A university marine-robotics laboratory needs a small hovering underwater vehicle with an open frame. Students and staff will test control software and small instruments with it. It works mostly in a fresh-water tank, now and then in a sheltered harbour, and is rinsed afterwards. It must run ahead and astern, turn on the spot, and dive and rise without way on. One person carries it to the water.

Instruments change weekly, so they must go on and off with hand tools. Opening the electronics must not mean disconnecting the drives, and a damaged drive must come off without opening the electronics. Staff want to spot water inside before it does harm, and a camera has to watch the tank floor. Anyone at the surface must be able to stop the drives by hand, whatever the software does. With the drives dead, the vehicle must float up.

The laboratory builds the vehicles itself. It has lathes, mills, a sheet-metal and welding corner, printers and an electronics bench. Local firms cast, mould, cut, coat and etch for it.

| Need | Target or limit |
|---|---|
| Built per year | 2 |
| Size for carrying, soft lines folded in | 420 × 850 × 220 mm |
| Mass in air | 12 kg at most |
| Depth | 10 m, IP68 |
| Speed ahead | 0.4 m/s |
| Thrust ahead; thrust up or down | 30 N each |
| Run time | 0.4 h with all drives at full thrust; about 3 h at cruise |
| Payload (weight in water) | 0.5 kg |
| Payload fixing | two rows of M4 holes, 66 mm apart, 16 mm pitch |
| On-board computer | 85 × 56 mm board, holes 58 × 49 mm, 5 V |
| Materials, bought parts and outside work | about €7,000 a vehicle |

# The design

**What the water asks for**

At 10 m the water adds about 0.1 MPa outside. The vehicle must weigh slightly less than the water it displaces, so hull volume and mass are one question. Full thrust sets the motors and the battery current. Steady speed is limited by pitch stability, since nothing but weight rights the vehicle.

**Layout**

| Choice | Taken | Rejected, and why |
|---|---|---|
| Frame | Bolted T-slot bars | Welded tube: every new instrument needs new holes or brackets |
| Hull | Two tubes on a fixed centre ring | One tube with all leads in a cap: opening it disturbs the drives |
| Hull wall | Clear acrylic | Aluminium tube: hides a leak and needs a camera window |
| Vertical drive | One thruster each side | A single one beside the hull: 30 N × 0.121 m = 3.6 N·m of roll, which capsizes the vehicle |
| Motor | Flooded, direct drive | Dry motor: needs a rotating seal at depth |

The centre of mass should lie about 16 mm below the centre of buoyancy. That gives 10.4 kg × 9.81 × 0.016 = 1.6 N·m/rad of righting stiffness in pitch and roll, far too little for a one-sided vertical thruster.

Two surge thrusters at x = ±117 mm give 30 N ahead, or at most 2 × 15 × 0.117 = 3.5 N·m of yaw, if the propeller in reverse pushes as hard as the other. Sideways motion stays undriven.

**Enough hull to float**

The tubes are 140 mm outside, 170 and 250 mm long. A 120 mm hull would lose π/4 × (1.4² − 1.2²) × 4.2 = 1.7 litres over the tubes alone. The eight trim weights weigh only 1.1 kg in water, so removing them all would not recover it.

The wall is 5 mm. Ignoring help from the rings, a long acrylic tube buckles at E/(4(1−ν²)) × (t/r)³ = 0.35 MPa. A 3 mm wall gives 0.07 MPa, below the working pressure.

Each tube end slides over two O-rings. Cord of 3.5 mm in a 2.75 mm gap is squeezed about 20 per cent. Water pressure pushes the caps home. The tie rods matter when the battery gives off gas: a relief valve opens at 0.3 bar, so each of two M4 rods carries 0.03 × π/4 × 131² / 2 = 200 N, or 23 MPa in the thread.

**A cage the hull can leave**

The bars are 15 mm square. The cross bars leave 150 mm between them, 5 mm above and below the tubes. The end frames have no upper cross bar. Saddles screw to the sides of the cross bars and come straight off the hull, so no tube slides over a liner. The lower bow bar stands 50 mm ahead of the camera's lens axis, which puts its saddle 27.5 mm ahead. With the bar 15 mm further aft, the saddle would cut the view at about 13° from straight down in the water.

A forked keel plate carries the payload's hole pattern, with eleven stations. Trim weights fill eight. A 0.5 kg payload replaces four of them (0.54 kg in water). The three free stations take 0.41 kg more, enough for the roughly 0.26 kg of extra lift in sea water. A zinc anode protects the ring and keel there.

**Thrusters**

| Each of four | Needed | Available |
|---|---|---|
| Torque at 3,500 rpm | about 0.11 N·m (estimate) | 0.15 rated, 0.20 at the current limit |
| Current | 0.15 / 0.0267 = 5.6 A at rated torque | 20 A controller, 10 A plug |
| Thrust face, running ahead | 15 N on 43 mm² = 0.35 MPa | acetal in water, wear to be tested |
| Surge mount | 15 N × 70 mm on 4 mm sheet | 15 MPa at the screw holes |

Shaft power is 0.11 × 367 = 40 W. A 58 mm propeller runs in a 60 mm throat. The ideal power for 15 N through that ring of water is about 20 W, so the thrust needs 50 per cent efficiency: plausible, but to be measured. Water passes through the rotor hub to cool the windings. Port and starboard propellers have opposite hands, so their torques cancel when a pair pushes the same way.

The motors are wound for 358 rpm/V, so that a pack down to 12 V still turns them at 4,300 rpm unloaded. A 290 rpm/V winding would reach only 3,480 rpm, too little for full thrust. The speed controllers limit each motor to 7.6 A, or 7.6 × 0.0267 = 0.20 N·m. That holds all four to 30.4 A, within the relay's 35 A. The controller scales its signals by 12 V over the pack's voltage, so that a full pack doesn't overspeed the propellers.

The heave pair sits abreast of the centres of mass and buoyancy, and the surge pair 12 mm below the hull axis, near the centre of drag.

**Two vehicles a year, no moulds**

A mould at €5,000, spread over five years and ten vehicles, adds €500 to each for one shape alone. With a €7,000 aim, shaped plastic parts are therefore printed in nylon powder. Pads, pockets and curved bores then come with the print.

| Pieces | Material | Process |
|---|---|---|
| Rails, posts, cross bars | Aluminium 6063-T6 profile | Sawn, drilled or tapped where needed |
| Centre and end rings | Aluminium 6061-T6 | Turned, milled |
| Tubes | Acrylic | Faced and bored |
| Domes | Acetal | Turned, milled, drilled, tapped |
| Side blocks | Aluminium 6061-T6 | Milled |
| Keel plate, mounts, trays | Aluminium 5052-H32 | Laser-cut, bent where needed |
| Ducts, pods, propellers, ribs, straps, clips, key holder | PA12 | Nylon powder printing |
| Bearing tubes, hubs, spinners | Aluminium 6061-T6 | Turned |
| Shafts, collars, tie rods | Stainless 316 | Turned or threaded |
| Bushes | Acetal | Turned |
| Trim weights | Stainless 316 | Sawn, drilled |
| Saddles; their liners and the battery cushion | PVC; sponge | Milled; cut |
| Trim float; magnet key | Foam; PVC | Milled; turned |
| Power and controller boards | FR4 | Etched, soldered |

Motors, speed controllers, battery, computer, camera, sensors, connectors and corner brackets are bought.

**Power, leads and the stop**

A 14.8 V, 10.4 Ah pack holds 154 Wh. Full load is 330 W, or 22.3 A, and 27.5 A when the pack is down to 12 V; it is rated 40 A. The battery hangs under the bow tray, which has bent-up sides to carry it while the tube is off.

Motor leads plug into four sockets on the lower faces of the centre ring. Each lead is threaded through its thruster with a cut end and then takes a rewireable plug. Leads from the domes have slack loops and unplug at the trays' ends.

Pulling a magnet key off the stern tube opens two reed switches. One drops the drives' relay, the other gates off the speed controllers' signals. With one switch for both, a stuck contact would keep the drives alive. The controller reads both switches, and doesn't arm again once they have disagreed for a second, until they are checked.

**Building and opening it**

The side frames are bolted up and joined by the lower cross bars. Keel plate and surge thrusters follow. The centre ring, with trays, electronics and heave thrusters, is lowered in from above. The upper cross bars close the cage. Tubes and caps slide on from the ends, then saddles, weights and float go on.

To reach the battery, open the vent, take off the float, two saddles and two rod nuts, lever the joints apart at their notches, unplug the bow dome's lead and draw the bow tube forward.

**Check against the brief**

| Target | Verdict |
|---|---|
| 2 a year | Met: no piece made for the vehicle needs a mould |
| Carrying size | Met: about 364 × 754 × 186 mm. Trim bolts hang up to 190 mm below the cage, and one cable-tie tail is 155 mm long; both fold in |
| 12 kg | Met by estimate: 10.4 kg; to be weighed |
| 10 m, IP68 | Tube wall has a factor of 3.5 on buckling; sealing to be tested |
| 0.4 m/s | To be tested, also with the stop line described below in tow, whose drag pitches the vehicle. The hull's upsetting moment is estimated at 6.9U² = 1.1 N·m/rad, against 1.6 |
| 30 N each way | To be tested, near an empty pack too: 12 V × 358 rpm/V = 4,300 rpm unloaded, which leaves 800 rpm, or 2.2 V, for the losses in winding, leads and speed controller at 0.11 / 0.0267 = 4.1 A. Thrust up isn't shown: it runs the heave propellers in reverse, with the ducts' flared inlets downstream. Work out its speed and torque before release, and flare the ducts' other lips if 15 N each is out of reach |
| 0.4 h at full thrust | 154 / 330 = 0.47 h; to be tested |
| 3 h at cruise | Allows 51 W on average; to be tested |
| 0.5 kg payload | Met, after retrimming |
| Payload fixing, computer | Met: M4 rows 2 × 33 = 66 mm apart at 16 mm pitch, worked with a hex key; computer holes 58 × 49 mm, with a 5 V supply |
| Drives and electronics separate | Met: the motor plugs are outside the hull |
| Leak and floor visible | Leaks: met through the tubes; rings and domes are opaque, so two leak probes help; they reach 61 mm below the hull axis, the battery only 50.5 mm. Floor: met to about 26° from straight down in the water; there the lower bow saddle, 27.5 mm ahead of the lens and 46.5 mm below it, cuts the forward view. The sight line bends at the tube: 23 × tan 35.5° in air + 5 × tan 23° in acrylic + 18.5 × tan 26° in water = 27.5 mm |
| Hand stop | Missed when the vehicle is out of reach: no line leads from the key to the surface (see below). Within reach, two channels cut the drives, each with its own reed switch, so one stuck switch leaves the other to stop them; to be tested |
| Floats up | About 0.6 N of lift by estimate; to be trimmed in water |
| €7,000 | Not costed: materials, bought parts and outside work must be priced before release |

The main trade-off is pitch. Righting and upsetting moments balance just under 0.5 m/s, and full thrust would exceed that. The controller must hold forward thrust back at 0.4 m/s or at 5° of pitch, and it calculates speed instead of measuring it. Full thrust is for starting, stopping and turning. The small lift margin means that every payload change needs fresh trimming, and the water-lubricated bushes are wear parts.

One change is still to be worked out. The model that follows doesn't have it, and it holds up the release. The magnet key and its socket must be reshaped so that a pull from any side frees the key, past the cross bar too. A floating line must run from the key to the tank's edge or the quay, long enough for the depth and the distance out. The socket's grip has to be found: firm enough for the line's drag, light enough for a tug. Test in water that a tug from there, level or steep, frees the key and that the line stays clear of the propellers.

design.py (build123d, millimetres) builds the pieces and their assembly, and ends with product, the parts list, where each made piece names the folder of its shop programs. Its other words: bodies: what moves as one, the first standing still; joins: how the copies of a body hold; joints: a tree, each at 0 in the pose drawn; holds_by: the pair that keeps a setting, or hand, or load; cables: drawn only; order: each copy with the way it comes from, and how far; show: about six seconds of the product at work; comes_out: pulls right out; yearly: how many are made in a year; spec: the ratings, loads, sizes and flows of such a product; drives: what moves each axis; tools: tool points with their payload; balances: it walks, flies, swims or balances. Part 1 of 3:

FILE: design.py
"""Open-frame hovering underwater research vehicle: a T-slot cage, a clear two-tube hull and four ducted thrusters."""
import math

from build123d import *


# ---------------------------------------------------------------- cage (the stern is at -y, starboard at +x)
WIDTH, LENGTH = 360, 720
HEIGHT = 180  # takes the round hull between the cross bars
BASE_Z = 190  # the cage hovers, with the tip of its lowest trim bolt at z = 0
BAR, BAR_R, CORE_D = 15, 1, 3.3
SLOT_W, LIP, NUT_ROOM_W, NUT_ROOM_DEPTH, SLOT_DEPTH = 3.4, 1.1, 5.7, 3.6, 4.5  # T-slot for M3 nuts, 5.5 wide
SLOT_NUT = (10, 5.5, 2.4)  # a spring ball keeps it where it is set in the slot
RAIL_L, CROSS_L, MID_POST_L = LENGTH - 2 * BAR, WIDTH - 2 * BAR, HEIGHT - 2 * BAR
SIDE_X, END_Y = (WIDTH - BAR) / 2, (LENGTH - BAR) / 2
LOW_Z, TOP_Z, DECK_Z = BASE_Z + BAR / 2, BASE_Z + HEIGHT - BAR / 2, BASE_Z + BAR
AFT_Y, RING_Y, FORE_LOW_Y, FORE_TOP_Y = -182, -25, 260, 205  # the lower bow bar and its saddle stay out of the camera's view to 26 degrees from straight down in the water
LOW_BARS = {-END_Y: (1,), AFT_Y: (-1,), RING_Y: (1,), FORE_LOW_Y: (-1,), END_Y: (-1,)}  # each cross bar, and the sides that have brackets
TOP_BARS = {AFT_Y: (1,), RING_Y: (-1, 1), FORE_TOP_Y: (-1,)}
POSTS = {-END_Y: (1, 1), AFT_Y: (-1, 1), RING_Y: (1, 1), END_Y: (-1, -1)}  # each post, and the side of its foot and head bracket
BRACKET, BRACKET_W, BRACKET_WALL, BRACKET_RIB, BRACKET_HOLE = 28, 14, 2.5, 2, 19
TAB_SPANS, TAB_W, TAB_H = ((3, 9), (23, BRACKET)), 3.2, 1  # two tabs under each leg key the bracket into the slot
END_TAP = 12  # an M4 screw through the rail or post goes into each end of a cross bar's core, and fixes its station
RAIL_HOLES = (AFT_Y, RING_Y, FORE_TOP_Y, FORE_LOW_Y)  # the four rails are drilled alike
SIDES = (-1, 1)
CLEAR = {2.5: 2.9, 3: 3.4, 4: 4.5}  # clearance holes
PITCH = {2.5: 0.45, 3: 0.5, 4: 0.7, 10: 1.5}
CAP_HEAD = {2.5: (4.5, 2), 3: (5.5, 2.5), 4: (7, 3)}  # ISO 4762 head and key

# ---------------------------------------------------------------- hull
HULL_Z = BASE_Z + HEIGHT / 2
TUBE_D, TUBE_WALL, STERN_TUBE_L, BOW_TUBE_L = 140, 5, 170, 250
LAND_D, LAND_L, LAND_LEAD = 131, 22, 4  # bored seal land at each tube end; its mouth opens to 133.1, over the O-rings' 132.5
SPIGOT_D, SPIGOT_BORE, SPIGOT_L, SPIGOT_LEAD, LEAD_ANGLE = 130.8, 120, 20, 3, 15
GROOVE_D, GROOVE_W, GROOVE_STARTS, CORD = 125.5, 4.7, (4, 11), 3.5  # two radial O-rings, stretched 2 % and squeezed 20 %
TUBE_EDGE = 1  # chamfer on the tubes' outer edges
PRY_W, PRY_DEPTH, PRY_FLOOR = 14, 3, 66  # four notches at each tube end take a blade that levers the joint apart
RING_D, RING_L, RING_FLAT = 144, 60, 69
RING_BORE, RING_THICK_L = 116, 36  # the thick middle leaves 3 of wall under the blind holes
WEB_T, WEB_BORE = 8, 84  # the web that carries the trays
WEB_WINDOW_R, WEB_WINDOW_W, WEB_WINDOWS = 47.5, 20, ((36, 144), (208, 332))  # the web is milled away above and below the trays: what the hull saves goes to the keel
PORT_M, PORT_Y, PORT_SEAT, PORT_SEAT_D, PORT_ANGLES = 10, 16, 71, 20, (45, 135, 225, 315)
BLIND_DEPTH, RING_BLIND = 9, 8.5  # blind tapped holes; the wet ones are filled with jointing compound
FLANGE_T, CAP_THROAT, PILOT_D, PILOT_L = 6, 98, 103.8, 3  # inside of the end ring
FACE_GROOVE_R, FACE_GROOVE_W, FACE_GROOVE_DEPTH, FACE_CORD = 62.7, 3.4, 1.9, 2.5  # the dome's O-ring
ROD_X, ROD_D, ROD_IN, EAR_W, EAR_BLEND = 75.5, 4, 8, 16, 6
ROD_OUT, ROD_THREADS = 18, (14, 22)  # the nuts catch before the first O-ring meets the tube, and draw the cap home
JAM_NUT_H = 2  # a jam nut and thread locker fix each rod in its block for good
ROD_FLATS, ROD_FLAT_L, ROD_FLAT_BACK = 3, 6, 36  # a spanner holds the rod while its locking nut is turned: across flats, length, from the outer end
DOME_H, DOME_TIP_D = 55, 64
DOME_TIP = round(DOME_H * math.sqrt(1 - (DOME_TIP_D / TUBE_D) ** 2), 1)
DOME_BORE, DOME_DEPTH, DOME_BLEND, DOME_SCREW_R, DOME_SCREWS = 104, 39, 18, 55.5, 6
SCALLOP_R, SCALLOP_W, SCALLOP_DEPTH, SCALLOP_GAP = 53, 12, 20, 24  # dome and end ring are lightened between their screws, inside the O-ring; the gap is in degrees
DOME_PORT_R = 18
DOME_PORT_D, DOME_THREAD = 10.2, 20  # M10 bulkhead fittings pass through the acetal and take a nut inside
STERN_PORTS = [(0, -DOME_PORT_R), (DOME_PORT_R, 0), (0, DOME_PORT_R), (-DOME_PORT_R, 0)]
BOW_PORTS = [(0, 0)]
TUBE_L = {-1: STERN_TUBE_L, 1: BOW_TUBE_L}
CAP_Y = {way: RING_Y + way * (RING_L / 2 + TUBE_L[way]) for way in SIDES}
EDGE, BREAK = 0.5, 0.3  # lead-in chamfers, large and small

# ---------------------------------------------------------------- what holds the hull
# A saddle is screwed to the side of its cross bar, so that it comes straight onto the closed hull and straight off it: no tube slides over a liner
SADDLE_T, SADDLE_HORN, SADDLE_TIP, SADDLE_R, SADDLE_BACK = 15, 44, 3, 72, 6
SADDLE_HOLE, SADDLE_GRIP, SADDLE_SINK_D = 36, 6.5, 6
SADDLE_BARS = [(AFT_Y, LOW_Z, 1), (FORE_LOW_Y, LOW_Z, -1), (AFT_Y, TOP_Z, 1), (FORE_TOP_Y, TOP_Z, 1)]  # each saddle's cross bar, and the side that it is on
LINER_T, LINER_ANGLE = 3, 68  # closed-cell sponge, squeezed by a third
KEEL_W, KEEL_L, KEEL_T, KEEL_HOLE = 104, 56, 6, 45
KEEL_RING_HOLES = [(x, y) for x in (-16, 16) for y in (-13, 13)]
FORK_X, FORK_W, FORK_FIRST, FORK_PITCH, FORK_STATIONS = 33, 16, 38, 16, 11  # the keel plate's two legs, tapped M4 for ballast and payload
FORK_YS = [FORK_FIRST + k * FORK_PITCH for k in range(FORK_STATIONS)]
WEIGHT_W, WEIGHT_L, WEIGHT_OFFSET = 15, 90, 5  # ballast, which leaves about 0.6 N of lift; a weight turned end for end rolls the vehicle 0.5 degrees
WEIGHT_YS = [FORK_YS[0], *FORK_YS[2:9]]  # level trim; a weight moved by one station pitches the vehicle 0.7 degrees
ANODE_D, ANODE_T, ANODE_AT = 18, 6, (FORK_X, -18)  # on bare metal, as are the keel plate's seat and the ring's flat
BLOCK_T, BLOCK_L, BLOCK_LOW, BLOCK_HIGH, BLOCK_CORNER = 11, 44, -22, 25, 3  # side block, heights from the hull's axis
BLOCK_HOLES = [(-13, -15), (13, -15)]
BLOCK_MOUNT_X, BLOCK_MOUNT_UPS = 15, (8, 19)  # the heave mount's screws stand aft of the duct; the block is tapped for either side
M4_SINK, M4_SINK_D = 5, 8  # counterbores

# ---------------------------------------------------------------- thruster: z along the shaft, from the stator's base to the spinner
DUCT_D, THROAT_D, DUCT_FROM, DUCT_TO, DUCT_WAIST, DUCT_EXIT_D = 68, 60, -6, 28, 13, 65
PAD_X, PAD_W, PAD_Z, PAD_PITCH, INSERT_D, INSERT_HOLE = 37, 22, 13, 14, 4, 5.5
ARMS, ARM_TIP_R, ARM_TIP_W, ARM_SCREW_Z, ARM_SEAT_R = 4, 31.4, 6, -1.5, 33.6
ARM_SECTIONS = [(14, -6.2, 10, 4), (26, -2, 7, 4)]  # radius, z, chord, thickness
POD_D, BASE_L, NOSE_L, NOSE_ROUND = 32, 12, 40, 22
POD_SCREW_R, POD_SCREW_SEAT, COLLAR_ROOM, LEAD_D, LEAD_WALL = 9.5, -20.5, 11.6, 4.5, 1.2
LEAD_WAY = LEAD_D + 0.5
LEAD_R = (COLLAR_ROOM + LEAD_WAY) / 2 + LEAD_WALL  # the lead has a bore of its own through base and cone, walled off from the collar
LEAD_KNEES, LEAD_BEND = ((LEAD_R, 0, -22), (0, 0, -32)), 15  # past the shaft's end the bore swings onto the axis
NOSE_CUT, GRIP_M, GRIP_HEX, GRIP_H, GRIP_THREAD = 2, 8, 11, 13, 7  # a gland in the cone's tip clamps the lead
GRIP_BORE, GRIP_DEPTH = GRIP_M + 0.4, 8  # the gland's stub is set in epoxy
NOSE_TIP = NOSE_CUT - BASE_L - NOSE_L
FOOT_D, FOOT_T, STOP_D, STOP_L, SEAT_D, STACK_L = 26, 5, 12, 4, 10, 14  # bearing tube
STATOR_D, TEETH, ROTOR_D, ROTOR_BORE, MAGNETS, AIR_GAP = 22, 9, 28, 25, 12, 0.3  # frameless 2214 outer-rotor motor
BUSH_D, BUSH_L, BUSH_FLANGE_D, BUSH_FLANGE_T, SHAFT_D = 7, 5, 9, 1, 5  # water-lubricated sleeves, captive between hub and collar
BUSH_BORE = 5.1  # closes to 5.02 when the bush is pressed in
RUN_FIT, PRESS_FIT, HUB_FIT, GLUE_FIT, PRINT_FIT, END_PLAY = 0.05, 0.08, 0.025, 0.05, 0.3, 0.1
COLLAR_D, COLLAR_L, SHAFT_FLAT, FLAT_L = 10, 6, 2, 4  # sizes of a DIN 705 collar; its set screw ends flush
COLLAR_Z = -FOOT_T - BUSH_FLANGE_T - END_PLAY - COLLAR_L / 2
FLOOD_D, FLOOD_TURN, FLOOD_SLANT = 3, 45, 45  # water enters the collar's room through the cone, between lead and screw; air leaves through the base, at the thrust face
SHAFT_FROM, SHOULDER_Z, SHAFT_TO, NECK_D = -13, STOP_L + STACK_L + BUSH_FLANGE_T + END_PLAY, 38, 4
HUB_FROM, HUB_RIM, HUB_TO, HUB_BOSS_D, RING_FROM = 21.5, 25, 26.5, 9, 2  # rotor
VENT_D, VENT_R = 3, 10  # water flushes and cools the motor through the hub
PROP_D, PROP_PITCH, BLADES, BLADE_Z, PROP_FROM, PROP_TO, PROP_SCREW_R, PROP_SCREW_SEAT = 58, 62, 3, 14, 1, 32.5, 6.5, 29.5
BLADE_SECTIONS = [(12, 17, 2.2), (18, 23, 1.9), (24, 27, 1.6), (30, 23, 1.3)]  # radius, chord, thickness
SPINNER_D, SPINNER_L, SPINNER_ROUND, SPINNER_FLATS, SPINNER_SKIRT = 20, 12, 8, 17, 4
SURGE_X, SURGE_Y, SURGE_Z = 117, -139, HULL_Z - 12  # level with the centre of drag, so that the vehicle runs level
MOUNT_T, MOUNT_W, MOUNT_R, MOUNT_HOLE, MOUNT_PAST, MOUNT_CORNER = 4, 36, 4, 12, 14, 3  # surge and heave mounts
HEAVE_X, HEAVE_Y, HEAVE_Z = RING_FLAT + BLOCK_T + MOUNT_T + PAD_X, 9, HULL_Z - 4  # abreast of the centres of mass and buoyancy, so that the vehicle dives level
MOUNT_H = SURGE_Z - PAD_X - BASE_Z
MOUNT_PAD_Y = SURGE_Y - PAD_Z - (AFT_Y + BAR / 2)

# ---------------------------------------------------------------- inside the hull: y on a tray runs outward from the web
TRAY_T, TRAY_W, TRAY_Z, TRAY_FLANGE, TRAY_R, CORNER_R = 2, 110, -9, 27, 2, 6
TRAY_L = {way: RING_L / 2 + TUBE_L[way] - SPIGOT_L - 2 - WEB_T / 2 for way in SIDES}
TRAY_HOLE = {-1: (48, 21), 1: (45, 13)}  # across, and up the flange
TRAY_NECK_W, TRAY_NECK_L, TRAY_SIDE, TRAY_SIDE_CORNER = 100, 12, 14, 3  # the bow tray's sides are bent up, to carry the battery while the tube is off
RIB_D, RIB_BORE, RIB_T, RIB_BEAM, RIB_SCREW_X, RIB_SCREW_Y, RIB_FIRST, RIB_EDGE = 126, 113, 6, 9, 44, 8, 51, 1
RIB_PILOT_D, RIB_PILOT_L, RIB_PILOT_LEAD = SPIGOT_BORE - 0.5, 8, (2, 3)  # the ribs rest in the spigots' bores, and stay clear of the tubes' seal lands
COMPASS_SIZE, COMPASS_UP, COMPASS_HOLE = (22, 12), 47, 8  # on the foremost rib, away from the battery, its leads and the motors
RIB_YS = {way: ((RIB_FIRST, 1), (TRAY_L[way] - RIB_T / 2, -1)) for way in SIDES}
PROBE_D, PROBE_L, PROBE_R, REED_X = 6, 25, 58, 4.5  # leak probes, and two reed switches side by side under the key
SOCKET_AT, PLUG_D, PLUG_OUT, PLUG_IN, EYE_WALL = (27, 32), 8, 15, 19, 1.8  # the ribs' eyes hold the connectors of the caps' leads, or guide a cable
EYE_SLIT = 2.6  # a made-up lead is pushed into the eye from the side
STANDOFF_D, STANDOFF_L, PCB_T = 4.2, 8, 1.6  # standoffs and clinch nuts take a drilled hole of this size
POWER_SIZE, POWER_Y, CONTROL_SIZE, CONTROL_Y, PCB_INSET = (78, 106), 111, (78, 66), 91, 4.5
USB_Y, USB_NOTCH_W, USB_SILL = 7, 16, 7  # the microcontroller's USB socket, from the middle of its board, is reached through a notch in the tray's port side
COMPUTER_SIZE, COMPUTER_Y, COMPUTER_HOLES = (56, 85), 172, [(x, y) for x in (-24.5, 24.5) for y in (-39, 19)]  # Raspberry Pi holes, 58 x 49
CAMERA_W, CAMERA_H, CAMERA_Y, CAMERA_HOLE, CAMERA_LEAD_HOLE = 28, 12, 231, 10, 8
BATTERY_W, BATTERY_H, BATTERY_L, BATTERY_R, BATTERY_Y, CUSHION_T, CUSHION_GAP = 74, 38, 138, 9, 144, 5, 3.5  # 4S4P pack of 18650 cells, on sponge squeezed 30 %
BUFFER_D, BUFFER_L = 8, 15  # rubber buffers at the ends of the pack
STRAP_T, STRAP_W, STRAP_SPAN, STRAP_HALF, STRAP_HOLE, STRAP_YS = 2, 16, BATTERY_W + 1, 51, 46, (BATTERY_Y - 38, BATTERY_Y + 38)
STRAP_FOOT, STRAP_ROOT = 4, 2  # the nylon straps follow the pack's corners and stay 1.7 inside the ribs, so that no metal can meet the tube's seal land
DRIVER_W, DRIVER_L, DRIVER_BODY, DRIVER_H, DRIVER_PLATE, DRIVER_HOLE = 20, 44, 28, 10, 1.5, 18
DRIVER_XS, DRIVER_Y = (-35, -12, 12, 35), 89
PHASE_PLUG, PHASE_PLUG_Y, BATTERY_PLUG = (11, 5.5, 4, 11), 8, (16, 8, 7, 14)  # crimp housing and XT60: width, thickness, depth in the socket, length outside
CONTACT_W, CONTACT_PITCH = 2.4, 3  # a socket's tail ends in three crimped contacts, 5.7 across as a bunch, which pass the port's 8.5 core and then click into their housing
POLE_X, POWER_LEAD_D, PLUG_GRIP = 3.6, 4.5, 0.04  # the XT60's poles and their 12 AWG leads; a plug is this much thicker than its socket
TRAY_SLOTS = [(0, 35, 26, 16), (-46, 134, 9, 42), (46, 134, 9, 42)]  # ways for the battery's and the drivers' leads
TRAY_SLOT_R, GROMMET_T, GROMMET_LIP = 4, 0.8, 1.5
DESICCANT, DESICCANT_Y = (44, 14, 7), 15
# Sockets, from the middle of their board, +y toward the bow
POWER_PLUGS = {"battery": (0, 46), "link": (34, 27), "charge": (-17, -48), "reed": (0, -48), "leak": (17, -48),
               "supply": [(-33, -14), (-33, -30), (33, -30), (33, -14)], "signal": [(-33, -1), (-23, -40), (23, -40), (33, -1)]}
CONTROL_PLUGS = {"link": (0, -27), "computer": (-14, 27), "depth": (-34, -12), "leak": (-25.5, 27), "bow hydrophone": (34, 14), "keel hydrophone": (34, -12), "compass": (22, 7)}

# ---------------------------------------------------------------- fittings outside
FLOAT_W, FLOAT_L, FLOAT_TOP, FLOAT_Y, FLOAT_R = 62, 60, 93, 38, 3
TAPE_W, TAPE_T = 50, 1  # hook-and-loop: the float is unstrapped before the bow tube is drawn off
HOLDER_W, HOLDER_FROM, HOLDER_TO, HOLDER_T, KEY_Y, SOCKET_D, SOCKET_H = 48, -25, 13, 2, -206, 18, 10
KEY_D, KEY_HEAD_D, KEY_HEAD_H, KEY_GROOVE, KEY_MAGNET = 12, 20, 7, (9.6, 6.4, 2.1), (8, 5)  # groove: root, height, width
KEY_PLAY, KEY_VENT_D = 0.1, 2.5  # the socket is reamed, and vented under the key's O-ring
SENSOR_D, SENSOR_L, CLIP_T, CLIP_W, CLIP_HOLE, CLIP_SQUEEZE = 14, 46, 2.5, 12, 14, 0.6  # the clip squeezes the rubber body
BOW_SENSOR_Z, KEEL_SENSOR_X, SERVICE_Z = BASE_Z + 148, -90, BASE_Z + 42
SERVICE_D, THIN_D, GLAND_HEX, GLAND_HEAD, GLAND_THREAD, CONNECTOR_H = 5.5, 2.5, 16, 14, 12, 30
MOTOR_SOCKET_TOP, SLEEVE_D, SLEEVE_FROM, SLEEVE_TO, MOTOR_PLUG_TOP = 14, 14, 6, 20, 40  # keyed underwater connector of a motor lead
PLUG_SHELL_D, PLUG_CUPS, PLUG_NECK, PLUG_NUT_HEX = 12, 18, (27, 34), 12  # the plug is rewireable: solder cups in its shell, and a nut on its neck that squeezes a seal onto the jacket
TIE_W, TIE_T, STERN_TIE_X, RAIL_TIE_YS, DUCT_TIE_Z, DUCT_TIE_TAILS = 3, 1, -45, (-100, 70, 150), 10.8, (14, 155)
TIE_TAIL, KEEL_TIE_X, KEEL_TIE_TAIL = 9, -64, 30
LINE_D, LINE_OFF, BOLT_D, BOLT_L = 0.6, 7, 8, 20  # trim bolts hang on lines, which pass a flat of the head
LINE_DROPS = {"Short": 28, "Middle": 105, "Long": BASE_Z - BOLT_L}

UP = (Align.CENTER, Align.CENTER, Align.MIN)
DOWN = (Align.CENTER, Align.CENTER, Align.MAX)


# ================================================================ shared features
def half_section(points):
    """A (radius, z) outline, ready to revolve about z."""
    return Plane.XZ * Face(Wire.make_polygon([(r, z, 0) for r, z in points]))


def rod(d, z0, z1, mode=Mode.ADD):
    """A round from z0 to z1."""
    with Locations((0, 0, min(z0, z1))):
        Cylinder(d / 2, abs(z1 - z0), align=UP, mode=mode)


def bores(d, depth, places, point=False):
    """Holes that go down from each place, with a drill's point if they are blind."""
    r = d / 2
    tool = Solid.revolve(half_section([(0, 0), (r, 0), (r, -depth), (0, -depth - point * 0.6 * r)]), 360, Axis.Z)
    return [(p if isinstance(p, Location) else Location(p)) * tool for p in places]


def stand(at, z, x=None):
    """The place whose origin is at, and whose z (and x) point that way."""
    return Location(Plane(origin=at, z_dir=z, x_dir=x))


def arc_slots(radius, width, spans):
    """Round-ended slots along a circle about z, each from one angle to another."""
    with BuildSketch() as slots:
        for start, end in spans:
            SlotArc(Edge.make_circle(radius, start_angle=start, end_angle=end), width)
    return slots.sketch


def spigot_outline(shoulder, way):
    """Radius and z along a sealing spigot, from its shoulder to its tip."""
    r, root = SPIGOT_D / 2, GROOVE_D / 2
    steps = [(r, 0)]
    for start in GROOVE_STARTS:
        steps += [(r, start), (root, start), (root, start + GROOVE_W), (r, start + GROOVE_W)]
    steps += [(r, SPIGOT_L - SPIGOT_LEAD), (r - SPIGOT_LEAD * math.tan(math.radians(LEAD_ANGLE)), SPIGOT_L)]
    return [(radius, shoulder + way * z) for radius, z in steps]


def board_holes(size):
    return [(x * (size[0] / 2 - PCB_INSET), y * (size[1] / 2 - PCB_INSET)) for x in SIDES for y in SIDES]


PAD_HOLES = [(a * PAD_PITCH / 2, b * PAD_PITCH / 2) for a in SIDES for b in SIDES]


# ================================================================ cage
def bar_section():
    with BuildSketch() as section:
        RectangleRounded(BAR, BAR, BAR_R)
        face = BAR / 2
        side = [(face + 1, SLOT_W / 2), (face - LIP, SLOT_W / 2), (face - LIP, NUT_ROOM_W / 2), (face - NUT_ROOM_DEPTH, NUT_ROOM_W / 2), (face - SLOT_DEPTH, SLOT_W / 2)]
        with PolarLocations(0, 4):
            Polygon(*side, *[(x, -y) for x, y in reversed(side)], align=None, mode=Mode.SUBTRACT)
        Circle(CORE_D / 2, mode=Mode.SUBTRACT)
    return section.sketch


def slotted_bar(length, drilled=(), tapped=()):
    section = bar_section()
    with BuildPart() as bar:
        extrude(section, amount=length / 2, both=True)
        for tool in bores(CLEAR[4], BAR, drilled) + bores(4, END_TAP, tapped):
            add(tool, mode=Mode.SUBTRACT)
    return bar.part


RAIL_DRILLED = [stand((BAR / 2, 0, y), (1, 0, 0)) for y in RAIL_HOLES]
POST_DRILLED = [stand((BAR / 2, 0, (BAR - HEIGHT) / 2), (1, 0, 0))]
CROSS_TAPPED = [stand((0, 0, way * CROSS_L / 2), (0, 0, way)) for way in SIDES]


def make_rail():
    return slotted_bar(RAIL_L, RAIL_DRILLED)


def make_corner_post():
    return slotted_bar(HEIGHT, POST_DRILLED)


def make_mid_post():
    return slotted_bar(MID_POST_L)


def make_cross_bar():
    return slotted_bar(CROSS_L, tapped=CROSS_TAPPED)


BRACKET_SEATS = [stand((BRACKET_HOLE, BRACKET_WALL, 0), (0, 1, 0), (1, 0, 0)), stand((BRACKET_WALL, BRACKET_HOLE, 0), (1, 0, 0), (0, 1, 0))]


def make_corner_bracket():
    with BuildPart() as bracket:
        with BuildSketch():
            Polygon((0, 0), (BRACKET, 0), (BRACKET, BRACKET_WALL), (BRACKET_WALL, BRACKET), (0, BRACKET), align=None)
        extrude(amount=BRACKET_W / 2, both=True)
        with Locations((BRACKET_WALL, BRACKET_WALL, 0)):
            Box(BRACKET, BRACKET, BRACKET_W - 2 * BRACKET_RIB, align=(Align.MIN, Align.MIN, Align.CENTER), mode=Mode.SUBTRACT)
        for start, end in TAB_SPANS:
            with Locations(Pos((start + end) / 2, -TAB_H / 2), Pos(-TAB_H / 2, (start + end) / 2) * Rot(0, 0, 90)):
                Box(end - start, TAB_H, TAB_W)
        add(bores(CLEAR[3], BRACKET_WALL, BRACKET_SEATS), mode=Mode.SUBTRACT)
    return bracket.part


def make_slot_nut():
    with BuildPart() as slider:
        Box(*SLOT_NUT, align=UP)
        rod(3, 0, SLOT_NUT[2], Mode.SUBTRACT)
    return slider.part


SADDLE_REACH = HULL_Z - LOW_Z


def saddle_outline():
    """The cross bar's slot lies along y = 0; the hull's axis is above it."""
    horn = SADDLE_REACH - math.sqrt(SADDLE_R**2 - SADDLE_HORN**2)
    with BuildSketch() as outline:
        with Locations((0, -SADDLE_BACK)):
            Rectangle(2 * (SADDLE_HORN + SADDLE_TIP), SADDLE_BACK + horn, align=(Align.CENTER, Align.MIN))
        fillet(outline.vertices().group_by(Axis.Y)[0], CORNER_R)
        with Locations((0, SADDLE_REACH)):
            Circle(SADDLE_R, mode=Mode.SUBTRACT)
    return outline.sketch


SADDLE_HOLES = [(x * SADDLE_HOLE, 0) for x in SIDES]


def make_saddle():
    """Lies on the side of the cross bar with z = 0."""
    outline = saddle_outline()
    with BuildPart() as saddle:
        extrude(outline, amount=SADDLE_T)
        with Locations(*[(x, y, SADDLE_T) for x, y in SADDLE_HOLES]):
            CounterBoreHole(CLEAR[3] / 2, SADDLE_SINK_D / 2, SADDLE_T - SADDLE_GRIP)
    return saddle.part


def make_saddle_liner():
    """About the hull's axis, which is z."""
    with BuildPart() as liner:
        with BuildSketch(Plane.XZ.rotated((0, 0, -90 - LINER_ANGLE / 2))):
            with Locations((SADDLE_R - LINER_T / 2, 0)):
                Rectangle(LINER_T, SADDLE_T)
        revolve(axis=Axis.Z, revolution_arc=LINER_ANGLE)
    return liner.part


def keel_outline():
    tip = FORK_YS[-1] + FORK_W / 2
    with BuildSketch() as outline:
        RectangleRounded(KEEL_W, KEEL_L, MOUNT_CORNER)
        with Locations(*[(x * FORK_X, 0) for x in SIDES]):
            Rectangle(FORK_W, tip, align=(Align.CENTER, Align.MIN))
        fillet([v for v in outline.vertices() if v.Y > KEEL_L / 2 - 0.01 and abs(v.X) < FORK_X + FORK_W / 2 + 0.01], CORNER_R)
    return outline.sketch


KEEL_TAPPED = [(x * FORK_X, y) for y in FORK_YS for x in SIDES] + [ANODE_AT]


def make_keel_plate():
    outline = keel_outline()
    with BuildPart() as plate:
        extrude(outline, amount=KEEL_T)
        add(bores(CLEAR[4], KEEL_T, [(x, y, KEEL_T) for x, y in KEEL_RING_HOLES]), mode=Mode.SUBTRACT)
        add(bores(CLEAR[3], KEEL_T, [(x * KEEL_HOLE, 0, KEEL_T) for x in SIDES]), mode=Mode.SUBTRACT)
        add(bores(4, KEEL_T, [(x, y, KEEL_T) for x, y in KEEL_TAPPED]), mode=Mode.SUBTRACT)
    return plate.part


WEIGHT_HOLES = [(x * FORK_X - WEIGHT_OFFSET, 0) for x in SIDES]


def make_trim_weight():
    with BuildPart() as weight:
        Box(WEIGHT_L, WEIGHT_W, WEIGHT_W, align=UP)
        with Locations(*[(x, y, WEIGHT_W) for x, y in WEIGHT_HOLES]):
            CounterBoreHole(CLEAR[4] / 2, M4_SINK_D / 2, M4_SINK)
    return weight.part


# ================================================================ hull
def clear_tube(length):
    bore, land = TUBE_D / 2 - TUBE_WALL, LAND_D / 2
    mouth = [(TUBE_D / 2, TUBE_EDGE), (TUBE_D / 2 - TUBE_EDGE, 0), (land + LAND_LEAD * math.tan(math.radians(LEAD_ANGLE)), 0), (land, LAND_LEAD), (land, LAND_L), (bore, LAND_L + 1)]
    outline = [*mouth, *[(r, length - z) for r, z in reversed(mouth)]]
    with BuildPart() as tube:
        revolve(half_section(outline), Axis.Z)
    return tube.part


def make_stern_tube():
    return clear_tube(STERN_TUBE_L)


def make_bow_tube():
    return clear_tube(BOW_TUBE_L)


# On the centre ring z points aft and y up
RING_PORTS = {(angle, z): Rot(0, 0, angle) * stand((PORT_SEAT, 0, z), (1, 0, 0), (0, 0, 1)) for angle in PORT_ANGLES for z in (PORT_Y, -PORT_Y)}
RING_SIDE_HOLES = [stand((x * RING_FLAT, up, along), (x, 0, 0)) for x in SIDES for along, up in BLOCK_HOLES]
RING_KEEL_HOLES = [stand((x, -RING_FLAT, along), (0, -1, 0)) for x, along in KEEL_RING_HOLES]
RING_WEB_HOLES = [(x * across, TRAY_Z + up) for across, up in TRAY_HOLE.values() for x in SIDES]
RING_NOTCHES = [Rot(0, 0, angle) * stand((PRY_FLOOR, 0, way * RING_L / 2), (1, 0, 0), (0, 1, 0)) for angle in PORT_ANGLES for way in SIDES]


def make_centre_ring():
    half, end = RING_L / 2, RING_L / 2 + SPIGOT_L
    outline = [(RING_D / 2, half - EDGE), (RING_D / 2 - EDGE, half), *spigot_outline(half, 1),
               (SPIGOT_BORE / 2 + EDGE, end), (SPIGOT_BORE / 2, end - EDGE), (SPIGOT_BORE / 2, (RING_THICK_L + SPIGOT_BORE - RING_BORE) / 2), (RING_BORE / 2, RING_THICK_L / 2),
               (RING_BORE / 2, WEB_T / 2), (WEB_BORE / 2 + EDGE, WEB_T / 2), (WEB_BORE / 2, WEB_T / 2 - EDGE)]
    windows = arc_slots(WEB_WINDOW_R, WEB_WINDOW_W, WEB_WINDOWS)
    with BuildPart() as ring:
        revolve(half_section(outline + [(r, -z) for r, z in reversed(outline)]), Axis.Z)
        extrude(windows, amount=WEB_T, both=True, mode=Mode.SUBTRACT)
        with PolarLocations(RING_FLAT, 4):
            Box(RING_D / 2, RING_D, RING_L + 2, align=(Align.MIN, Align.CENTER, Align.CENTER), mode=Mode.SUBTRACT)
        add(bores(PORT_SEAT_D, 2, [p * Pos(0, 0, 2) for p in RING_PORTS.values()]), mode=Mode.SUBTRACT)
        add(bores(PORT_M, PORT_SEAT - RING_BORE / 2 + 1, RING_PORTS.values()), mode=Mode.SUBTRACT)
        with BuildSketch(*RING_NOTCHES):
            SlotOverall(PRY_W, 2 * PRY_DEPTH)
        extrude(amount=RING_D / 2 - PRY_FLOOR, mode=Mode.SUBTRACT)
        add(bores(4, RING_BLIND, RING_SIDE_HOLES + RING_KEEL_HOLES, point=True), mode=Mode.SUBTRACT)
        add(bores(3, WEB_T, [(x, y, WEB_T / 2) for x, y in RING_WEB_HOLES]), mode=Mode.SUBTRACT)
    return ring.part


def flange_outline():
    with BuildSketch() as outline:
        Circle(TUBE_D / 2)
        SlotCenterToCenter(2 * ROD_X, EAR_W)
        fillet([v for v in outline.vertices() if abs(v.Y) > 1 and abs(math.hypot(v.X, v.Y) - TUBE_D / 2) < 0.01], EAR_BLEND)
    return outline.sketch


DOME_SCREW_HOLES = [(DOME_SCREW_R * math.cos(a), DOME_SCREW_R * math.sin(a)) for a in (2 * math.pi * (k + 0.5) / DOME_SCREWS for k in range(DOME_SCREWS))]
SCALLOPS = [((k + 0.5) * 360 / DOME_SCREWS + SCALLOP_GAP / 2, (k + 1.5) * 360 / DOME_SCREWS - SCALLOP_GAP / 2) for k in range(DOME_SCREWS)]


def make_end_ring():
    """The tube's end lies on z = 0, the dome on the flange."""
    flange, top, scallops = flange_outline(), FLANGE_T + PILOT_L, arc_slots(SCALLOP_R, SCALLOP_W, SCALLOPS)
    with BuildPart() as ring:
        extrude(flange, amount=FLANGE_T)
        revolve(half_section([*spigot_outline(0, -1), (SPIGOT_BORE / 2 + EDGE, -SPIGOT_L), (SPIGOT_BORE / 2, EDGE - SPIGOT_L), (SPIGOT_BORE / 2, 0)]), Axis.Z)
        revolve(half_section([(0, FLANGE_T), (PILOT_D / 2, FLANGE_T), (PILOT_D / 2, top - EDGE), (PILOT_D / 2 - EDGE, top), (0, top)]), Axis.Z)
        rod(CAP_THROAT, 0, top, Mode.SUBTRACT)
        extrude(scallops, amount=top, dir=(0, 0, 1), mode=Mode.SUBTRACT)
        with BuildSketch(Plane.XY.offset(FLANGE_T)):
            Circle(FACE_GROOVE_R + FACE_GROOVE_W / 2)
            Circle(FACE_GROOVE_R - FACE_GROOVE_W / 2, mode=Mode.SUBTRACT)
        extrude(amount=-FACE_GROOVE_DEPTH, mode=Mode.SUBTRACT)
        with BuildSketch():
            with PolarLocations(PRY_FLOOR, len(PORT_ANGLES), PORT_ANGLES[0]):
                RectangleRounded(PRY_W, PRY_W, PRY_DEPTH, align=(Align.MIN, Align.CENTER))
        extrude(amount=PRY_DEPTH, mode=Mode.SUBTRACT)
        add(bores(CLEAR[3], FLANGE_T, [(x, y, FLANGE_T) for x, y in DOME_SCREW_HOLES]), mode=Mode.SUBTRACT)
        add(bores(CLEAR[4], FLANGE_T, [(x * ROD_X, 0, FLANGE_T) for x in SIDES]), mode=Mode.SUBTRACT)
    return ring.part


DOME_BAND = 4  # the straight band at the rim
DOME_KNUCKLE = (59.5, 29.5)  # where the knuckle's arc runs into the crown's


def dome_arcs():
    """The dome's outside as two tangent arcs, in (radius, z)."""
    knuckle = Edge.make_tangent_arc((TUBE_D / 2, DOME_BAND), (0, 1), DOME_KNUCKLE)
    return [knuckle, Edge.make_tangent_arc(DOME_KNUCKLE, knuckle % 1, (DOME_TIP_D / 2, DOME_TIP))]


def dome(ports):
    arcs, r, scallops = dome_arcs(), DOME_BORE / 2, arc_slots(SCALLOP_R, SCALLOP_W, SCALLOPS)
    with BuildPart() as shell:
        with BuildSketch(Plane.XZ):
            with BuildLine():
                add(arcs)
                Polyline((DOME_TIP_D / 2, DOME_TIP), (0, DOME_TIP), (0, DOME_DEPTH), (r - DOME_BLEND, DOME_DEPTH))
                RadiusArc((r - DOME_BLEND, DOME_DEPTH), (r, DOME_DEPTH - DOME_BLEND), DOME_BLEND)
                Polyline((r, DOME_DEPTH - DOME_BLEND), (r, EDGE), (r + EDGE, 0), (TUBE_D / 2, 0), (TUBE_D / 2, DOME_BAND))
            make_face()
        revolve(axis=Axis.Z)
        extrude(scallops, amount=SCALLOP_DEPTH, dir=(0, 0, 1), mode=Mode.SUBTRACT)
        add(bores(3, BLIND_DEPTH, [stand((x, y, 0), (0, 0, -1)) for x, y in DOME_SCREW_HOLES], point=True), mode=Mode.SUBTRACT)
        add(bores(DOME_PORT_D, DOME_TIP - DOME_DEPTH, [(x, y, DOME_TIP) for x, y in ports]), mode=Mode.SUBTRACT)
    return shell.part


def make_stern_dome():
    return dome(STERN_PORTS)


def make_bow_dome():
    return dome(BOW_PORTS)


ROD_L = {way: (RING_L - BLOCK_L) / 2 + ROD_IN + TUBE_L[way] + FLANGE_T + ROD_OUT for way in SIDES}


def tie_rod(length):
    with BuildPart() as tie:
        rod(ROD_D, 0, length)
        chamfer(tie.edges().filter_by(GeomType.CIRCLE), EDGE)
        with Locations((0, 0, length - ROD_FLAT_BACK)):
            with PolarLocations(ROD_FLATS / 2, 2, start_angle=90):
                Box(ROD_D, ROD_D, ROD_FLAT_L, align=(Align.MIN, Align.CENTER, Align.CENTER), mode=Mode.SUBTRACT)
    return tie.part


def make_stern_tie_rod():
    return tie_rod(ROD_L[-1])


def make_bow_tie_rod():
    return tie_rod(ROD_L[1])


def block_outline():
    """x along the hull, y up from its axis."""
    with BuildSketch() as outline:
        with Locations((0, BLOCK_LOW)):
            RectangleRounded(BLOCK_L, BLOCK_HIGH - BLOCK_LOW, BLOCK_CORNER, align=(Align.CENTER, Align.MIN))
    return outline.sketch


BLOCK_MOUNT_HOLES = [(x * BLOCK_MOUNT_X, up) for x in SIDES for up in BLOCK_MOUNT_UPS]
BLOCK_ROD_HOLES = [stand((x * BLOCK_L / 2, 0, ROD_X - RING_FLAT), (x, 0, 0)) for x in SIDES]


def make_side_block():
    """Lies on the ring's flat with z = 0; anchors two tie rods, and stays on when its heave mount comes off."""
    outline = block_outline()
    with BuildPart() as block:
        extrude(outline, amount=BLOCK_T)
        with Locations(*[(x, y, BLOCK_T) for x, y in BLOCK_HOLES]):
            CounterBoreHole(CLEAR[4] / 2, M4_SINK_D / 2, M4_SINK)
        add(bores(4, BLOCK_T, [(x, y, BLOCK_T) for x, y in BLOCK_MOUNT_HOLES]), mode=Mode.SUBTRACT)
        add(bores(ROD_D, BLIND_DEPTH + 1, BLOCK_ROD_HOLES, point=True), mode=Mode.SUBTRACT)
    return block.part


HEAVE_PAD = (HEAVE_Y - RING_Y, HEAVE_Z + PAD_Z - HULL_Z)
HEAVE_PAD_HOLES = [(HEAVE_PAD[0] + x, HEAVE_PAD[1] + y) for x, y in PAD_HOLES]
HEAVE_BLOCK_HOLES = [(-BLOCK_MOUNT_X, up) for up in BLOCK_MOUNT_UPS]


def heave_mount_outline():
    """x forward from the ring's middle, y up from the hull's axis."""
    fore, low = HEAVE_PAD[0] + PAD_W / 2 + 1, HEAVE_PAD[1] - PAD_W / 2 - 1
    with BuildSketch() as outline:
        with Locations((-BLOCK_L / 2, low)):
            RectangleRounded(fore + BLOCK_L / 2, BLOCK_HIGH - low, MOUNT_CORNER, align=(Align.MIN, Align.MIN))
    return outline.sketch


def make_heave_mount():
    """Carries a heave thruster forward of the side block."""
    outline = heave_mount_outline()
    with BuildPart() as mount:
        extrude(outline, amount=MOUNT_T)
        add(bores(CLEAR[3], MOUNT_T, [(x, y, MOUNT_T) for x, y in HEAVE_PAD_HOLES]), mode=Mode.SUBTRACT)
        add(bores(CLEAR[4], MOUNT_T, [(x, y, MOUNT_T) for x, y in HEAVE_BLOCK_HOLES]), mode=Mode.SUBTRACT)
    return mount.part


# ================================================================ thruster
ARM_PLACES = [Rot(0, 0, 45 + k * 360 / ARMS) for k in range(ARMS)]
ARM_SEATS = [p * stand((ARM_SEAT_R, 0, ARM_SCREW_Z), (1, 0, 0), (0, 0, 1)) for p in ARM_PLACES]
PAD_SEATS = [stand((PAD_X, y, PAD_Z + z), (1, 0, 0), (0, 0, 1)) for y, z in PAD_HOLES]
POD_HOLES = [(0, y * POD_SCREW_R) for y in SIDES]
PROP_HOLES = [(x * PROP_SCREW_R, 0) for x in SIDES]
VENT_HOLES = [(0, y * VENT_R) for y in SIDES]


def make_duct():
    r, throat, lip = DUCT_D / 2, THROAT_D / 2, 1
    with BuildPart() as duct:
        with BuildSketch(Plane.XZ):
            with BuildLine():
                Line((r, DUCT_FROM + lip), (r, DUCT_WAIST))
                TangentArc((r, DUCT_WAIST), (DUCT_EXIT_D / 2, DUCT_TO), tangent=(0, 1))
                Polyline((DUCT_EXIT_D / 2, DUCT_TO), (throat + lip, DUCT_TO), (throat, DUCT_TO - 7), (throat, DUCT_FROM + 10))
                TangentArc((throat, DUCT_FROM + 10), (r - 2 * lip, DUCT_FROM + lip), tangent=(0, -1))
                RadiusArc((r - 2 * lip, DUCT_FROM + lip), (r, DUCT_FROM + lip), -lip)
            make_face()
        revolve(axis=Axis.Z)
        with BuildSketch(Plane.YZ.offset(PAD_X)):
            with Locations((0, PAD_Z)):
                RectangleRounded(PAD_W, PAD_W, 4)
        pad = extrude(amount=throat - 2 - PAD_X, mode=Mode.PRIVATE)
        add(pad - Solid.make_cylinder(throat + lip, DUCT_TO))
        with Locations(*[p * Pos(throat - 2, 0, ARM_SCREW_Z + ARM_TIP_W / 2) for p in ARM_PLACES]):
            Box(ARM_TIP_R - throat + 2, ARM_TIP_W + PRINT_FIT, 10, align=(Align.MIN, Align.CENTER, Align.MAX), mode=Mode.SUBTRACT)
        add(bores(4.6, 1, [p * Pos(0, 0, 1) for p in ARM_SEATS]), mode=Mode.SUBTRACT)
        add(bores(2.4, ARM_SEAT_R - ARM_TIP_R, ARM_SEATS), mode=Mode.SUBTRACT)
        add(bores(INSERT_D, INSERT_HOLE, PAD_SEATS), mode=Mode.SUBTRACT)
    return duct.part


def lead_way():
    """The lead's bore through the nose cone."""
    with BuildPart() as way:
        with BuildLine():
            FilletPolyline((LEAD_R, 0, 0), *LEAD_KNEES, (0, 0, NOSE_TIP), radius=LEAD_BEND)
        with BuildSketch():
            with Locations((LEAD_R, 0)):
                Circle(LEAD_WAY / 2)
        sweep()
    return way.part


def thruster_arm():
    with BuildPart() as arm:
        for radius, z, chord, thickness in ARM_SECTIONS:
            with BuildSketch(Plane.YZ.offset(radius)):
                with Locations((0, z)):
                    Ellipse(thickness / 2, chord / 2)
        loft()
        with BuildSketch(Plane.YZ.offset(ARM_TIP_R)):
            with Locations((0, ARM_SCREW_Z)):
                RectangleRounded(ARM_TIP_W, ARM_TIP_W, 1.5)
        extrude(amount=-9)
    return arm.part


def make_thruster_base():
    arm = thruster_arm()
    with BuildPart() as base:
        rod(POD_D, -BASE_L, 0)
        with Locations(*ARM_PLACES):
            add(arm)
        socket = (FOOT_D + PRINT_FIT) / 2
        revolve(half_section([(0, 0), (0, -FOOT_T), (socket, -FOOT_T), (socket, -EDGE), (socket + EDGE, 0)]), Axis.Z, mode=Mode.SUBTRACT)
        rod(2 * socket, -BASE_L, 2 - BASE_L, Mode.SUBTRACT)
        rod(COLLAR_ROOM, -BASE_L, 0, Mode.SUBTRACT)
        add(bores(FLOOD_D, POD_D / 2, [stand((0, 0, -FOOT_T - BUSH_FLANGE_T), (1, 0, 0))]), mode=Mode.SUBTRACT)
        add(bores(LEAD_WAY, BASE_L, [(LEAD_R, 0)]), mode=Mode.SUBTRACT)
        add(bores(CLEAR[3], BASE_L, POD_HOLES), mode=Mode.SUBTRACT)
        add(bores(1.7, 10.5, ARM_SEATS), mode=Mode.SUBTRACT)
    return base.part


def make_nose_cone():
    r, tip, way = POD_D / 2, -BASE_L - NOSE_L, lead_way()
    with BuildPart() as cone:
        with BuildSketch(Plane.XZ):
            with Locations((0, tip + NOSE_ROUND)):
                Ellipse(r, NOSE_ROUND)
                Rectangle(POD_D, NOSE_L, align=(Align.CENTER, Align.MIN))
            with Locations((0, tip)):
                Rectangle(r, NOSE_L, align=(Align.MIN, Align.MIN), mode=Mode.INTERSECT)
        revolve(axis=Axis.Z)
        revolve(half_section([(0, -BASE_L), (FOOT_D / 2, -BASE_L), (FOOT_D / 2, 2 - BASE_L - EDGE), (FOOT_D / 2 - EDGE, 2 - BASE_L), (0, 2 - BASE_L)]), Axis.Z)
        rod(COLLAR_ROOM, SHAFT_FROM - 2, 0, Mode.SUBTRACT)
        add(bores(FLOOD_D, POD_D, [Pos(0, 0, COLLAR_Z) * Rot(0, 0, FLOOD_TURN) * Rot(0, -FLOOD_SLANT, 0)]), mode=Mode.SUBTRACT)
        add(way, mode=Mode.SUBTRACT)
        rod(POD_D, tip, NOSE_TIP, Mode.SUBTRACT)
        rod(GRIP_BORE, NOSE_TIP, NOSE_TIP + GRIP_DEPTH, Mode.SUBTRACT)
        add(bores(CLEAR[3], -POD_SCREW_SEAT, POD_HOLES), mode=Mode.SUBTRACT)
        add(bores(6, NOSE_L, [(x, y, POD_SCREW_SEAT) for x, y in POD_HOLES]), mode=Mode.SUBTRACT)
    return cone.part


def make_lead_gland():
    """Its shoulder seats on z = 0. It is drawn tight; slack, it passes 5 mm."""
    with BuildPart() as gland:
        with BuildSketch():
            RegularPolygon(GRIP_HEX / 2, 6, major_radius=False)
        extrude(amount=GRIP_H - 4)
        rod(GRIP_HEX - 1, 0, GRIP_H)
        fillet(gland.edges().sort_by(Axis.Z)[-1], 2)
        rod(GRIP_M, -GRIP_THREAD, 0)
        rod(LEAD_D, -GRIP_THREAD, GRIP_H, Mode.SUBTRACT)
    return gland.part


def make_bearing_tube():
    top, seat, bore, c = STOP_L + STACK_L, (SEAT_D - GLUE_FIT) / 2, BUSH_D / 2, BREAK
    with BuildPart() as tube:
        revolve(half_section([(bore + c, -FOOT_T), (FOOT_D / 2 - EDGE, -FOOT_T), (FOOT_D / 2, EDGE - FOOT_T), (FOOT_D / 2, 0), (STOP_D / 2, 0), (STOP_D / 2, STOP_L),
                              (seat, STOP_L), (seat, top - c), (seat - c, top), (bore + c, top), (bore, top - c), (bore, c - FOOT_T)]), Axis.Z)
        add(bores(3, FOOT_T, POD_HOLES), mode=Mode.SUBTRACT)
        add(bores(LEAD_WAY, FOOT_T, [(LEAD_R, 0)]), mode=Mode.SUBTRACT)
    return tube.part


def make_bush():
    """The flange stands on z = 0."""
    r, bore, c = (BUSH_D + PRESS_FIT) / 2, BUSH_BORE / 2, BREAK
    with BuildPart() as bush:
        revolve(half_section([(bore, BUSH_FLANGE_T), (BUSH_FLANGE_D / 2, BUSH_FLANGE_T), (BUSH_FLANGE_D / 2, 0), (r, 0), (r, c - BUSH_L), (r - c, -BUSH_L), (bore, -BUSH_L)]), Axis.Z)
    return bush.part


def make_shaft():
    journal, seat, c = (SHAFT_D - RUN_FIT) / 2, (NECK_D + HUB_FIT) / 2, EDGE
    with BuildPart() as shaft:
        revolve(half_section([(0, SHAFT_FROM), (journal - c, SHAFT_FROM), (journal, SHAFT_FROM + c), (journal, SHOULDER_Z), (seat, SHOULDER_Z), (seat, HUB_TO - EDGE),
                              (NECK_D / 2, HUB_TO), (NECK_D / 2, SHAFT_TO - EDGE), (NECK_D / 2 - EDGE, SHAFT_TO), (0, SHAFT_TO)]), Axis.Z)
        with Locations((SHAFT_FLAT, 0, COLLAR_Z)):
            Box(SHAFT_D, SHAFT_D, FLAT_L, align=(Align.MIN, Align.CENTER, Align.CENTER), mode=Mode.SUBTRACT)
    return shaft.part


def make_collar():
    with BuildPart() as collar:
        Cylinder(COLLAR_D / 2, COLLAR_L)
        Hole(SHAFT_D / 2)
        chamfer(collar.edges().filter_by(GeomType.CIRCLE), BREAK)
        add(bores(3, COLLAR_D / 2, [stand((COLLAR_D / 2, 0, 0), (1, 0, 0))]), mode=Mode.SUBTRACT)
    return collar.part


def make_rotor_hub():
    seat, c = (ROTOR_BORE - GLUE_FIT) / 2, BREAK
    with BuildPart() as hub:
        revolve(half_section([(NECK_D / 2, SHOULDER_Z + c), (NECK_D / 2 + c, SHOULDER_Z), (HUB_BOSS_D / 2, SHOULDER_Z), (HUB_BOSS_D / 2, HUB_FROM), (seat - c, HUB_FROM), (seat, HUB_FROM + c), (seat, HUB_RIM),
                              (ROTOR_D / 2, HUB_RIM), (ROTOR_D / 2, HUB_TO - c), (ROTOR_D / 2 - c, HUB_TO), (NECK_D / 2, HUB_TO)]), Axis.Z)
        add(bores(2.5, HUB_TO - HUB_FROM, [(x, y, HUB_TO) for x, y in PROP_HOLES]), mode=Mode.SUBTRACT)
        add(bores(VENT_D, HUB_TO - HUB_FROM, [(x, y, HUB_TO) for x, y in VENT_HOLES]), mode=Mode.SUBTRACT)
    return hub.part


def propeller_blade(hand):
    with BuildPart() as blade:
        for radius, chord, thickness in BLADE_SECTIONS:
            with BuildSketch(Plane.YZ.offset(radius)):
                with Locations((0, BLADE_Z)):
                    SlotOverall(chord, thickness, rotation=hand * math.degrees(math.atan(PROP_PITCH / (2 * math.pi * radius))))
        loft()
        Cylinder(PROP_D / 2, PROP_TO, align=UP, mode=Mode.INTERSECT)
    return blade.part


def propeller(hand):
    blade, r, bore = propeller_blade(hand), POD_D / 2, (ROTOR_D + PRINT_FIT) / 2
    with BuildPart() as prop:
        with BuildSketch(Plane.XZ):
            with BuildLine():
                Polyline((SPINNER_D / 2 + 1, PROP_TO), (0, PROP_TO), (0, PROP_FROM), (r, PROP_FROM), (r, HUB_RIM))
                TangentArc((r, HUB_RIM), (SPINNER_D / 2 + 1, PROP_TO), tangent=(0, 1))
            make_face()
        revolve(axis=Axis.Z)
        with PolarLocations(0, BLADES):
            add(blade)
        revolve(half_section([(0, PROP_FROM), (bore + EDGE, PROP_FROM), (bore, PROP_FROM + EDGE), (bore, HUB_TO), (0, HUB_TO)]), Axis.Z, mode=Mode.SUBTRACT)
        rod(NECK_D + PRINT_FIT, HUB_TO, PROP_TO, Mode.SUBTRACT)
        with Locations(*[(x, y, PROP_TO) for x, y in PROP_HOLES]):
            CounterBoreHole(CLEAR[2.5] / 2, 2.5, PROP_TO - PROP_SCREW_SEAT, PROP_TO - HUB_TO)
        with BuildSketch(Plane.XY.offset(HUB_TO)):
            with PolarLocations(VENT_R + 1, len(VENT_HOLES), start_angle=90):
                SlotCenterToCenter(2, VENT_D)
        extrude(amount=PROP_TO - HUB_TO, mode=Mode.SUBTRACT)
    return prop.part

def make_left_propeller():
    return propeller(-1)


def make_right_propeller():
    return propeller(1)


def make_spinner():
    with BuildPart() as spinner:
        rod(SPINNER_D, 0, SPINNER_L)
        fillet(spinner.edges().sort_by(Axis.Z)[-1], SPINNER_ROUND)
        with Locations((0, 0, SPINNER_SKIRT)):
            with PolarLocations(SPINNER_FLATS / 2, 2):
                Box(SPINNER_D, SPINNER_D, SPINNER_L, align=(Align.MIN, Align.CENTER, Align.MIN), mode=Mode.SUBTRACT)
        add(bores(NECK_D, BLIND_DEPTH, [stand((0, 0, 0), (0, 0, -1))], point=True), mode=Mode.SUBTRACT)
    return spinner.part


def make_stator():
    with BuildPart() as stator:
        with BuildSketch(Plane.XY.offset(STOP_L)):
            Circle(STATOR_D / 2)
            with PolarLocations(STATOR_D / 2, TEETH, start_angle=180 / TEETH):
                Rectangle(8, 1, mode=Mode.SUBTRACT)
            Circle(SEAT_D / 2, mode=Mode.SUBTRACT)
        extrude(amount=STACK_L)
        with BuildSketch(Plane.YZ.offset(STOP_D / 2 + 0.3)) as coil:
            with Locations((0, STOP_L + STACK_L / 2)):
                SlotOverall(STACK_L + 5, 4.2, rotation=90)
        winding = extrude(coil.sketch, amount=4.2, mode=Mode.PRIVATE)
        with PolarLocations(0, TEETH):
            add(winding)
    return stator.part


def make_magnet_ring():
    with BuildPart() as ring:
        with BuildSketch(Plane.XY.offset(STOP_L)):
            Circle(ROTOR_D / 2)
            Circle(STATOR_D / 2 + AIR_GAP, mode=Mode.SUBTRACT)
            with PolarLocations(STATOR_D / 2, MAGNETS):
                Rectangle(ROTOR_BORE - STATOR_D - 0.2, 1, mode=Mode.SUBTRACT)
        extrude(amount=STACK_L)
        revolve(half_section([(ROTOR_BORE / 2, RING_FROM), (ROTOR_D / 2, RING_FROM), (ROTOR_D / 2, HUB_RIM), (ROTOR_BORE / 2, HUB_RIM)]), Axis.Z)
    return ring.part


def make_surge_mount():
    """Its back lies on the cross bar at y = 0, its foot level with the cage's underside."""
    reach = MOUNT_PAD_Y + MOUNT_PAST
    with BuildPart() as mount:
        with BuildSketch(Plane.YZ) as side:
            Polygon((0, 0), (MOUNT_T, 0), (MOUNT_T, MOUNT_H - MOUNT_T), (reach, MOUNT_H - MOUNT_T), (reach, MOUNT_H), (0, MOUNT_H), align=None)
            fillet(side.vertices().sort_by_distance((0, MOUNT_H))[0], MOUNT_R + MOUNT_T)
            fillet(side.vertices().sort_by_distance((MOUNT_T, MOUNT_H - MOUNT_T))[0], MOUNT_R)
        extrude(amount=MOUNT_W / 2, both=True)
        across = mount.edges()
        fillet(across.filter_by(Axis.Y).group_by(Axis.Z)[0] + across.filter_by(Axis.Z).group_by(Axis.Y)[-1], MOUNT_CORNER)
        add(bores(CLEAR[3], MOUNT_T, MOUNT_SEATS + [Pos(x, MOUNT_PAD_Y + y, MOUNT_H) for x, y in PAD_HOLES]), mode=Mode.SUBTRACT)
    return mount.part


MOUNT_SEATS = [stand((x * MOUNT_HOLE, MOUNT_T, BAR / 2), (0, 1, 0), (1, 0, 0)) for x in (-1, 0, 1)]


# ================================================================ inside the hull
RIB_HOLES = {way: [(x * RIB_SCREW_X, y + lugs * RIB_SCREW_Y) for y, lugs in RIB_YS[way] for x in SIDES] for way in SIDES}
POWER_POSTS = [(x, POWER_Y + y) for x, y in board_holes(POWER_SIZE)]
CONTROL_POSTS = [(x, CONTROL_Y + y) for x, y in board_holes(CONTROL_SIZE)]
COMPUTER_POSTS = [(x, COMPUTER_Y + y) for x, y in COMPUTER_HOLES]
DRIVER_HOLES = [(x, DRIVER_Y + y * DRIVER_HOLE) for x in DRIVER_XS for y in SIDES]
STRAP_HOLES = [(x * STRAP_HOLE, y) for y in STRAP_YS for x in SIDES]
BATTERY_STOPS = [(x * BATTERY_W / 3, BATTERY_Y + y * (BATTERY_L + BUFFER_D) / 2) for x in SIDES for y in SIDES]
CAMERA_HOLES = [(x * CAMERA_HOLE, CAMERA_Y) for x in SIDES]
TRAY_CUT_HOLES = {-1: {CLEAR[3]: RIB_HOLES[-1]}, 1: {CLEAR[3]: RIB_HOLES[1] + CAMERA_HOLES + BATTERY_STOPS, CAMERA_LEAD_HOLE: [(0, CAMERA_Y)]}}
TRAY_CLINCHED = {-1: POWER_POSTS + DRIVER_HOLES, 1: CONTROL_POSTS + COMPUTER_POSTS + STRAP_HOLES}
TRAY_SEATS = {way: [stand((x * TRAY_HOLE[way][0], TRAY_T, TRAY_HOLE[way][1]), (0, 1, 0)) for x in SIDES] for way in SIDES}


def tray_channel():
    """The bow tray's section, with its sides bent up."""
    half = TRAY_W / 2
    side = [(half, 0), (half, TRAY_SIDE), (half - TRAY_T, TRAY_SIDE), (half - TRAY_T, TRAY_T)]
    with BuildPart() as channel:
        with BuildSketch(Plane.XZ.offset(-TRAY_L[1])) as section:
            Polygon(*side, *[(-x, z) for x, z in reversed(side)], align=None)
            fillet([v for v in section.vertices() if abs(v.Y) < 0.01], TRAY_R + TRAY_T)
            fillet([v for v in section.vertices() if abs(v.Y - TRAY_T) < 0.01], TRAY_R)
        extrude(amount=TRAY_L[1] - TRAY_NECK_L)
        fillet(channel.edges().filter_by(Axis.X).group_by(Axis.Z)[-1], TRAY_SIDE_CORNER)
        with Locations((-half, CONTROL_Y + USB_Y, USB_SILL)):
            Box(2 * TRAY_T, USB_NOTCH_W, TRAY_SIDE, align=UP, mode=Mode.SUBTRACT)
    return channel.part
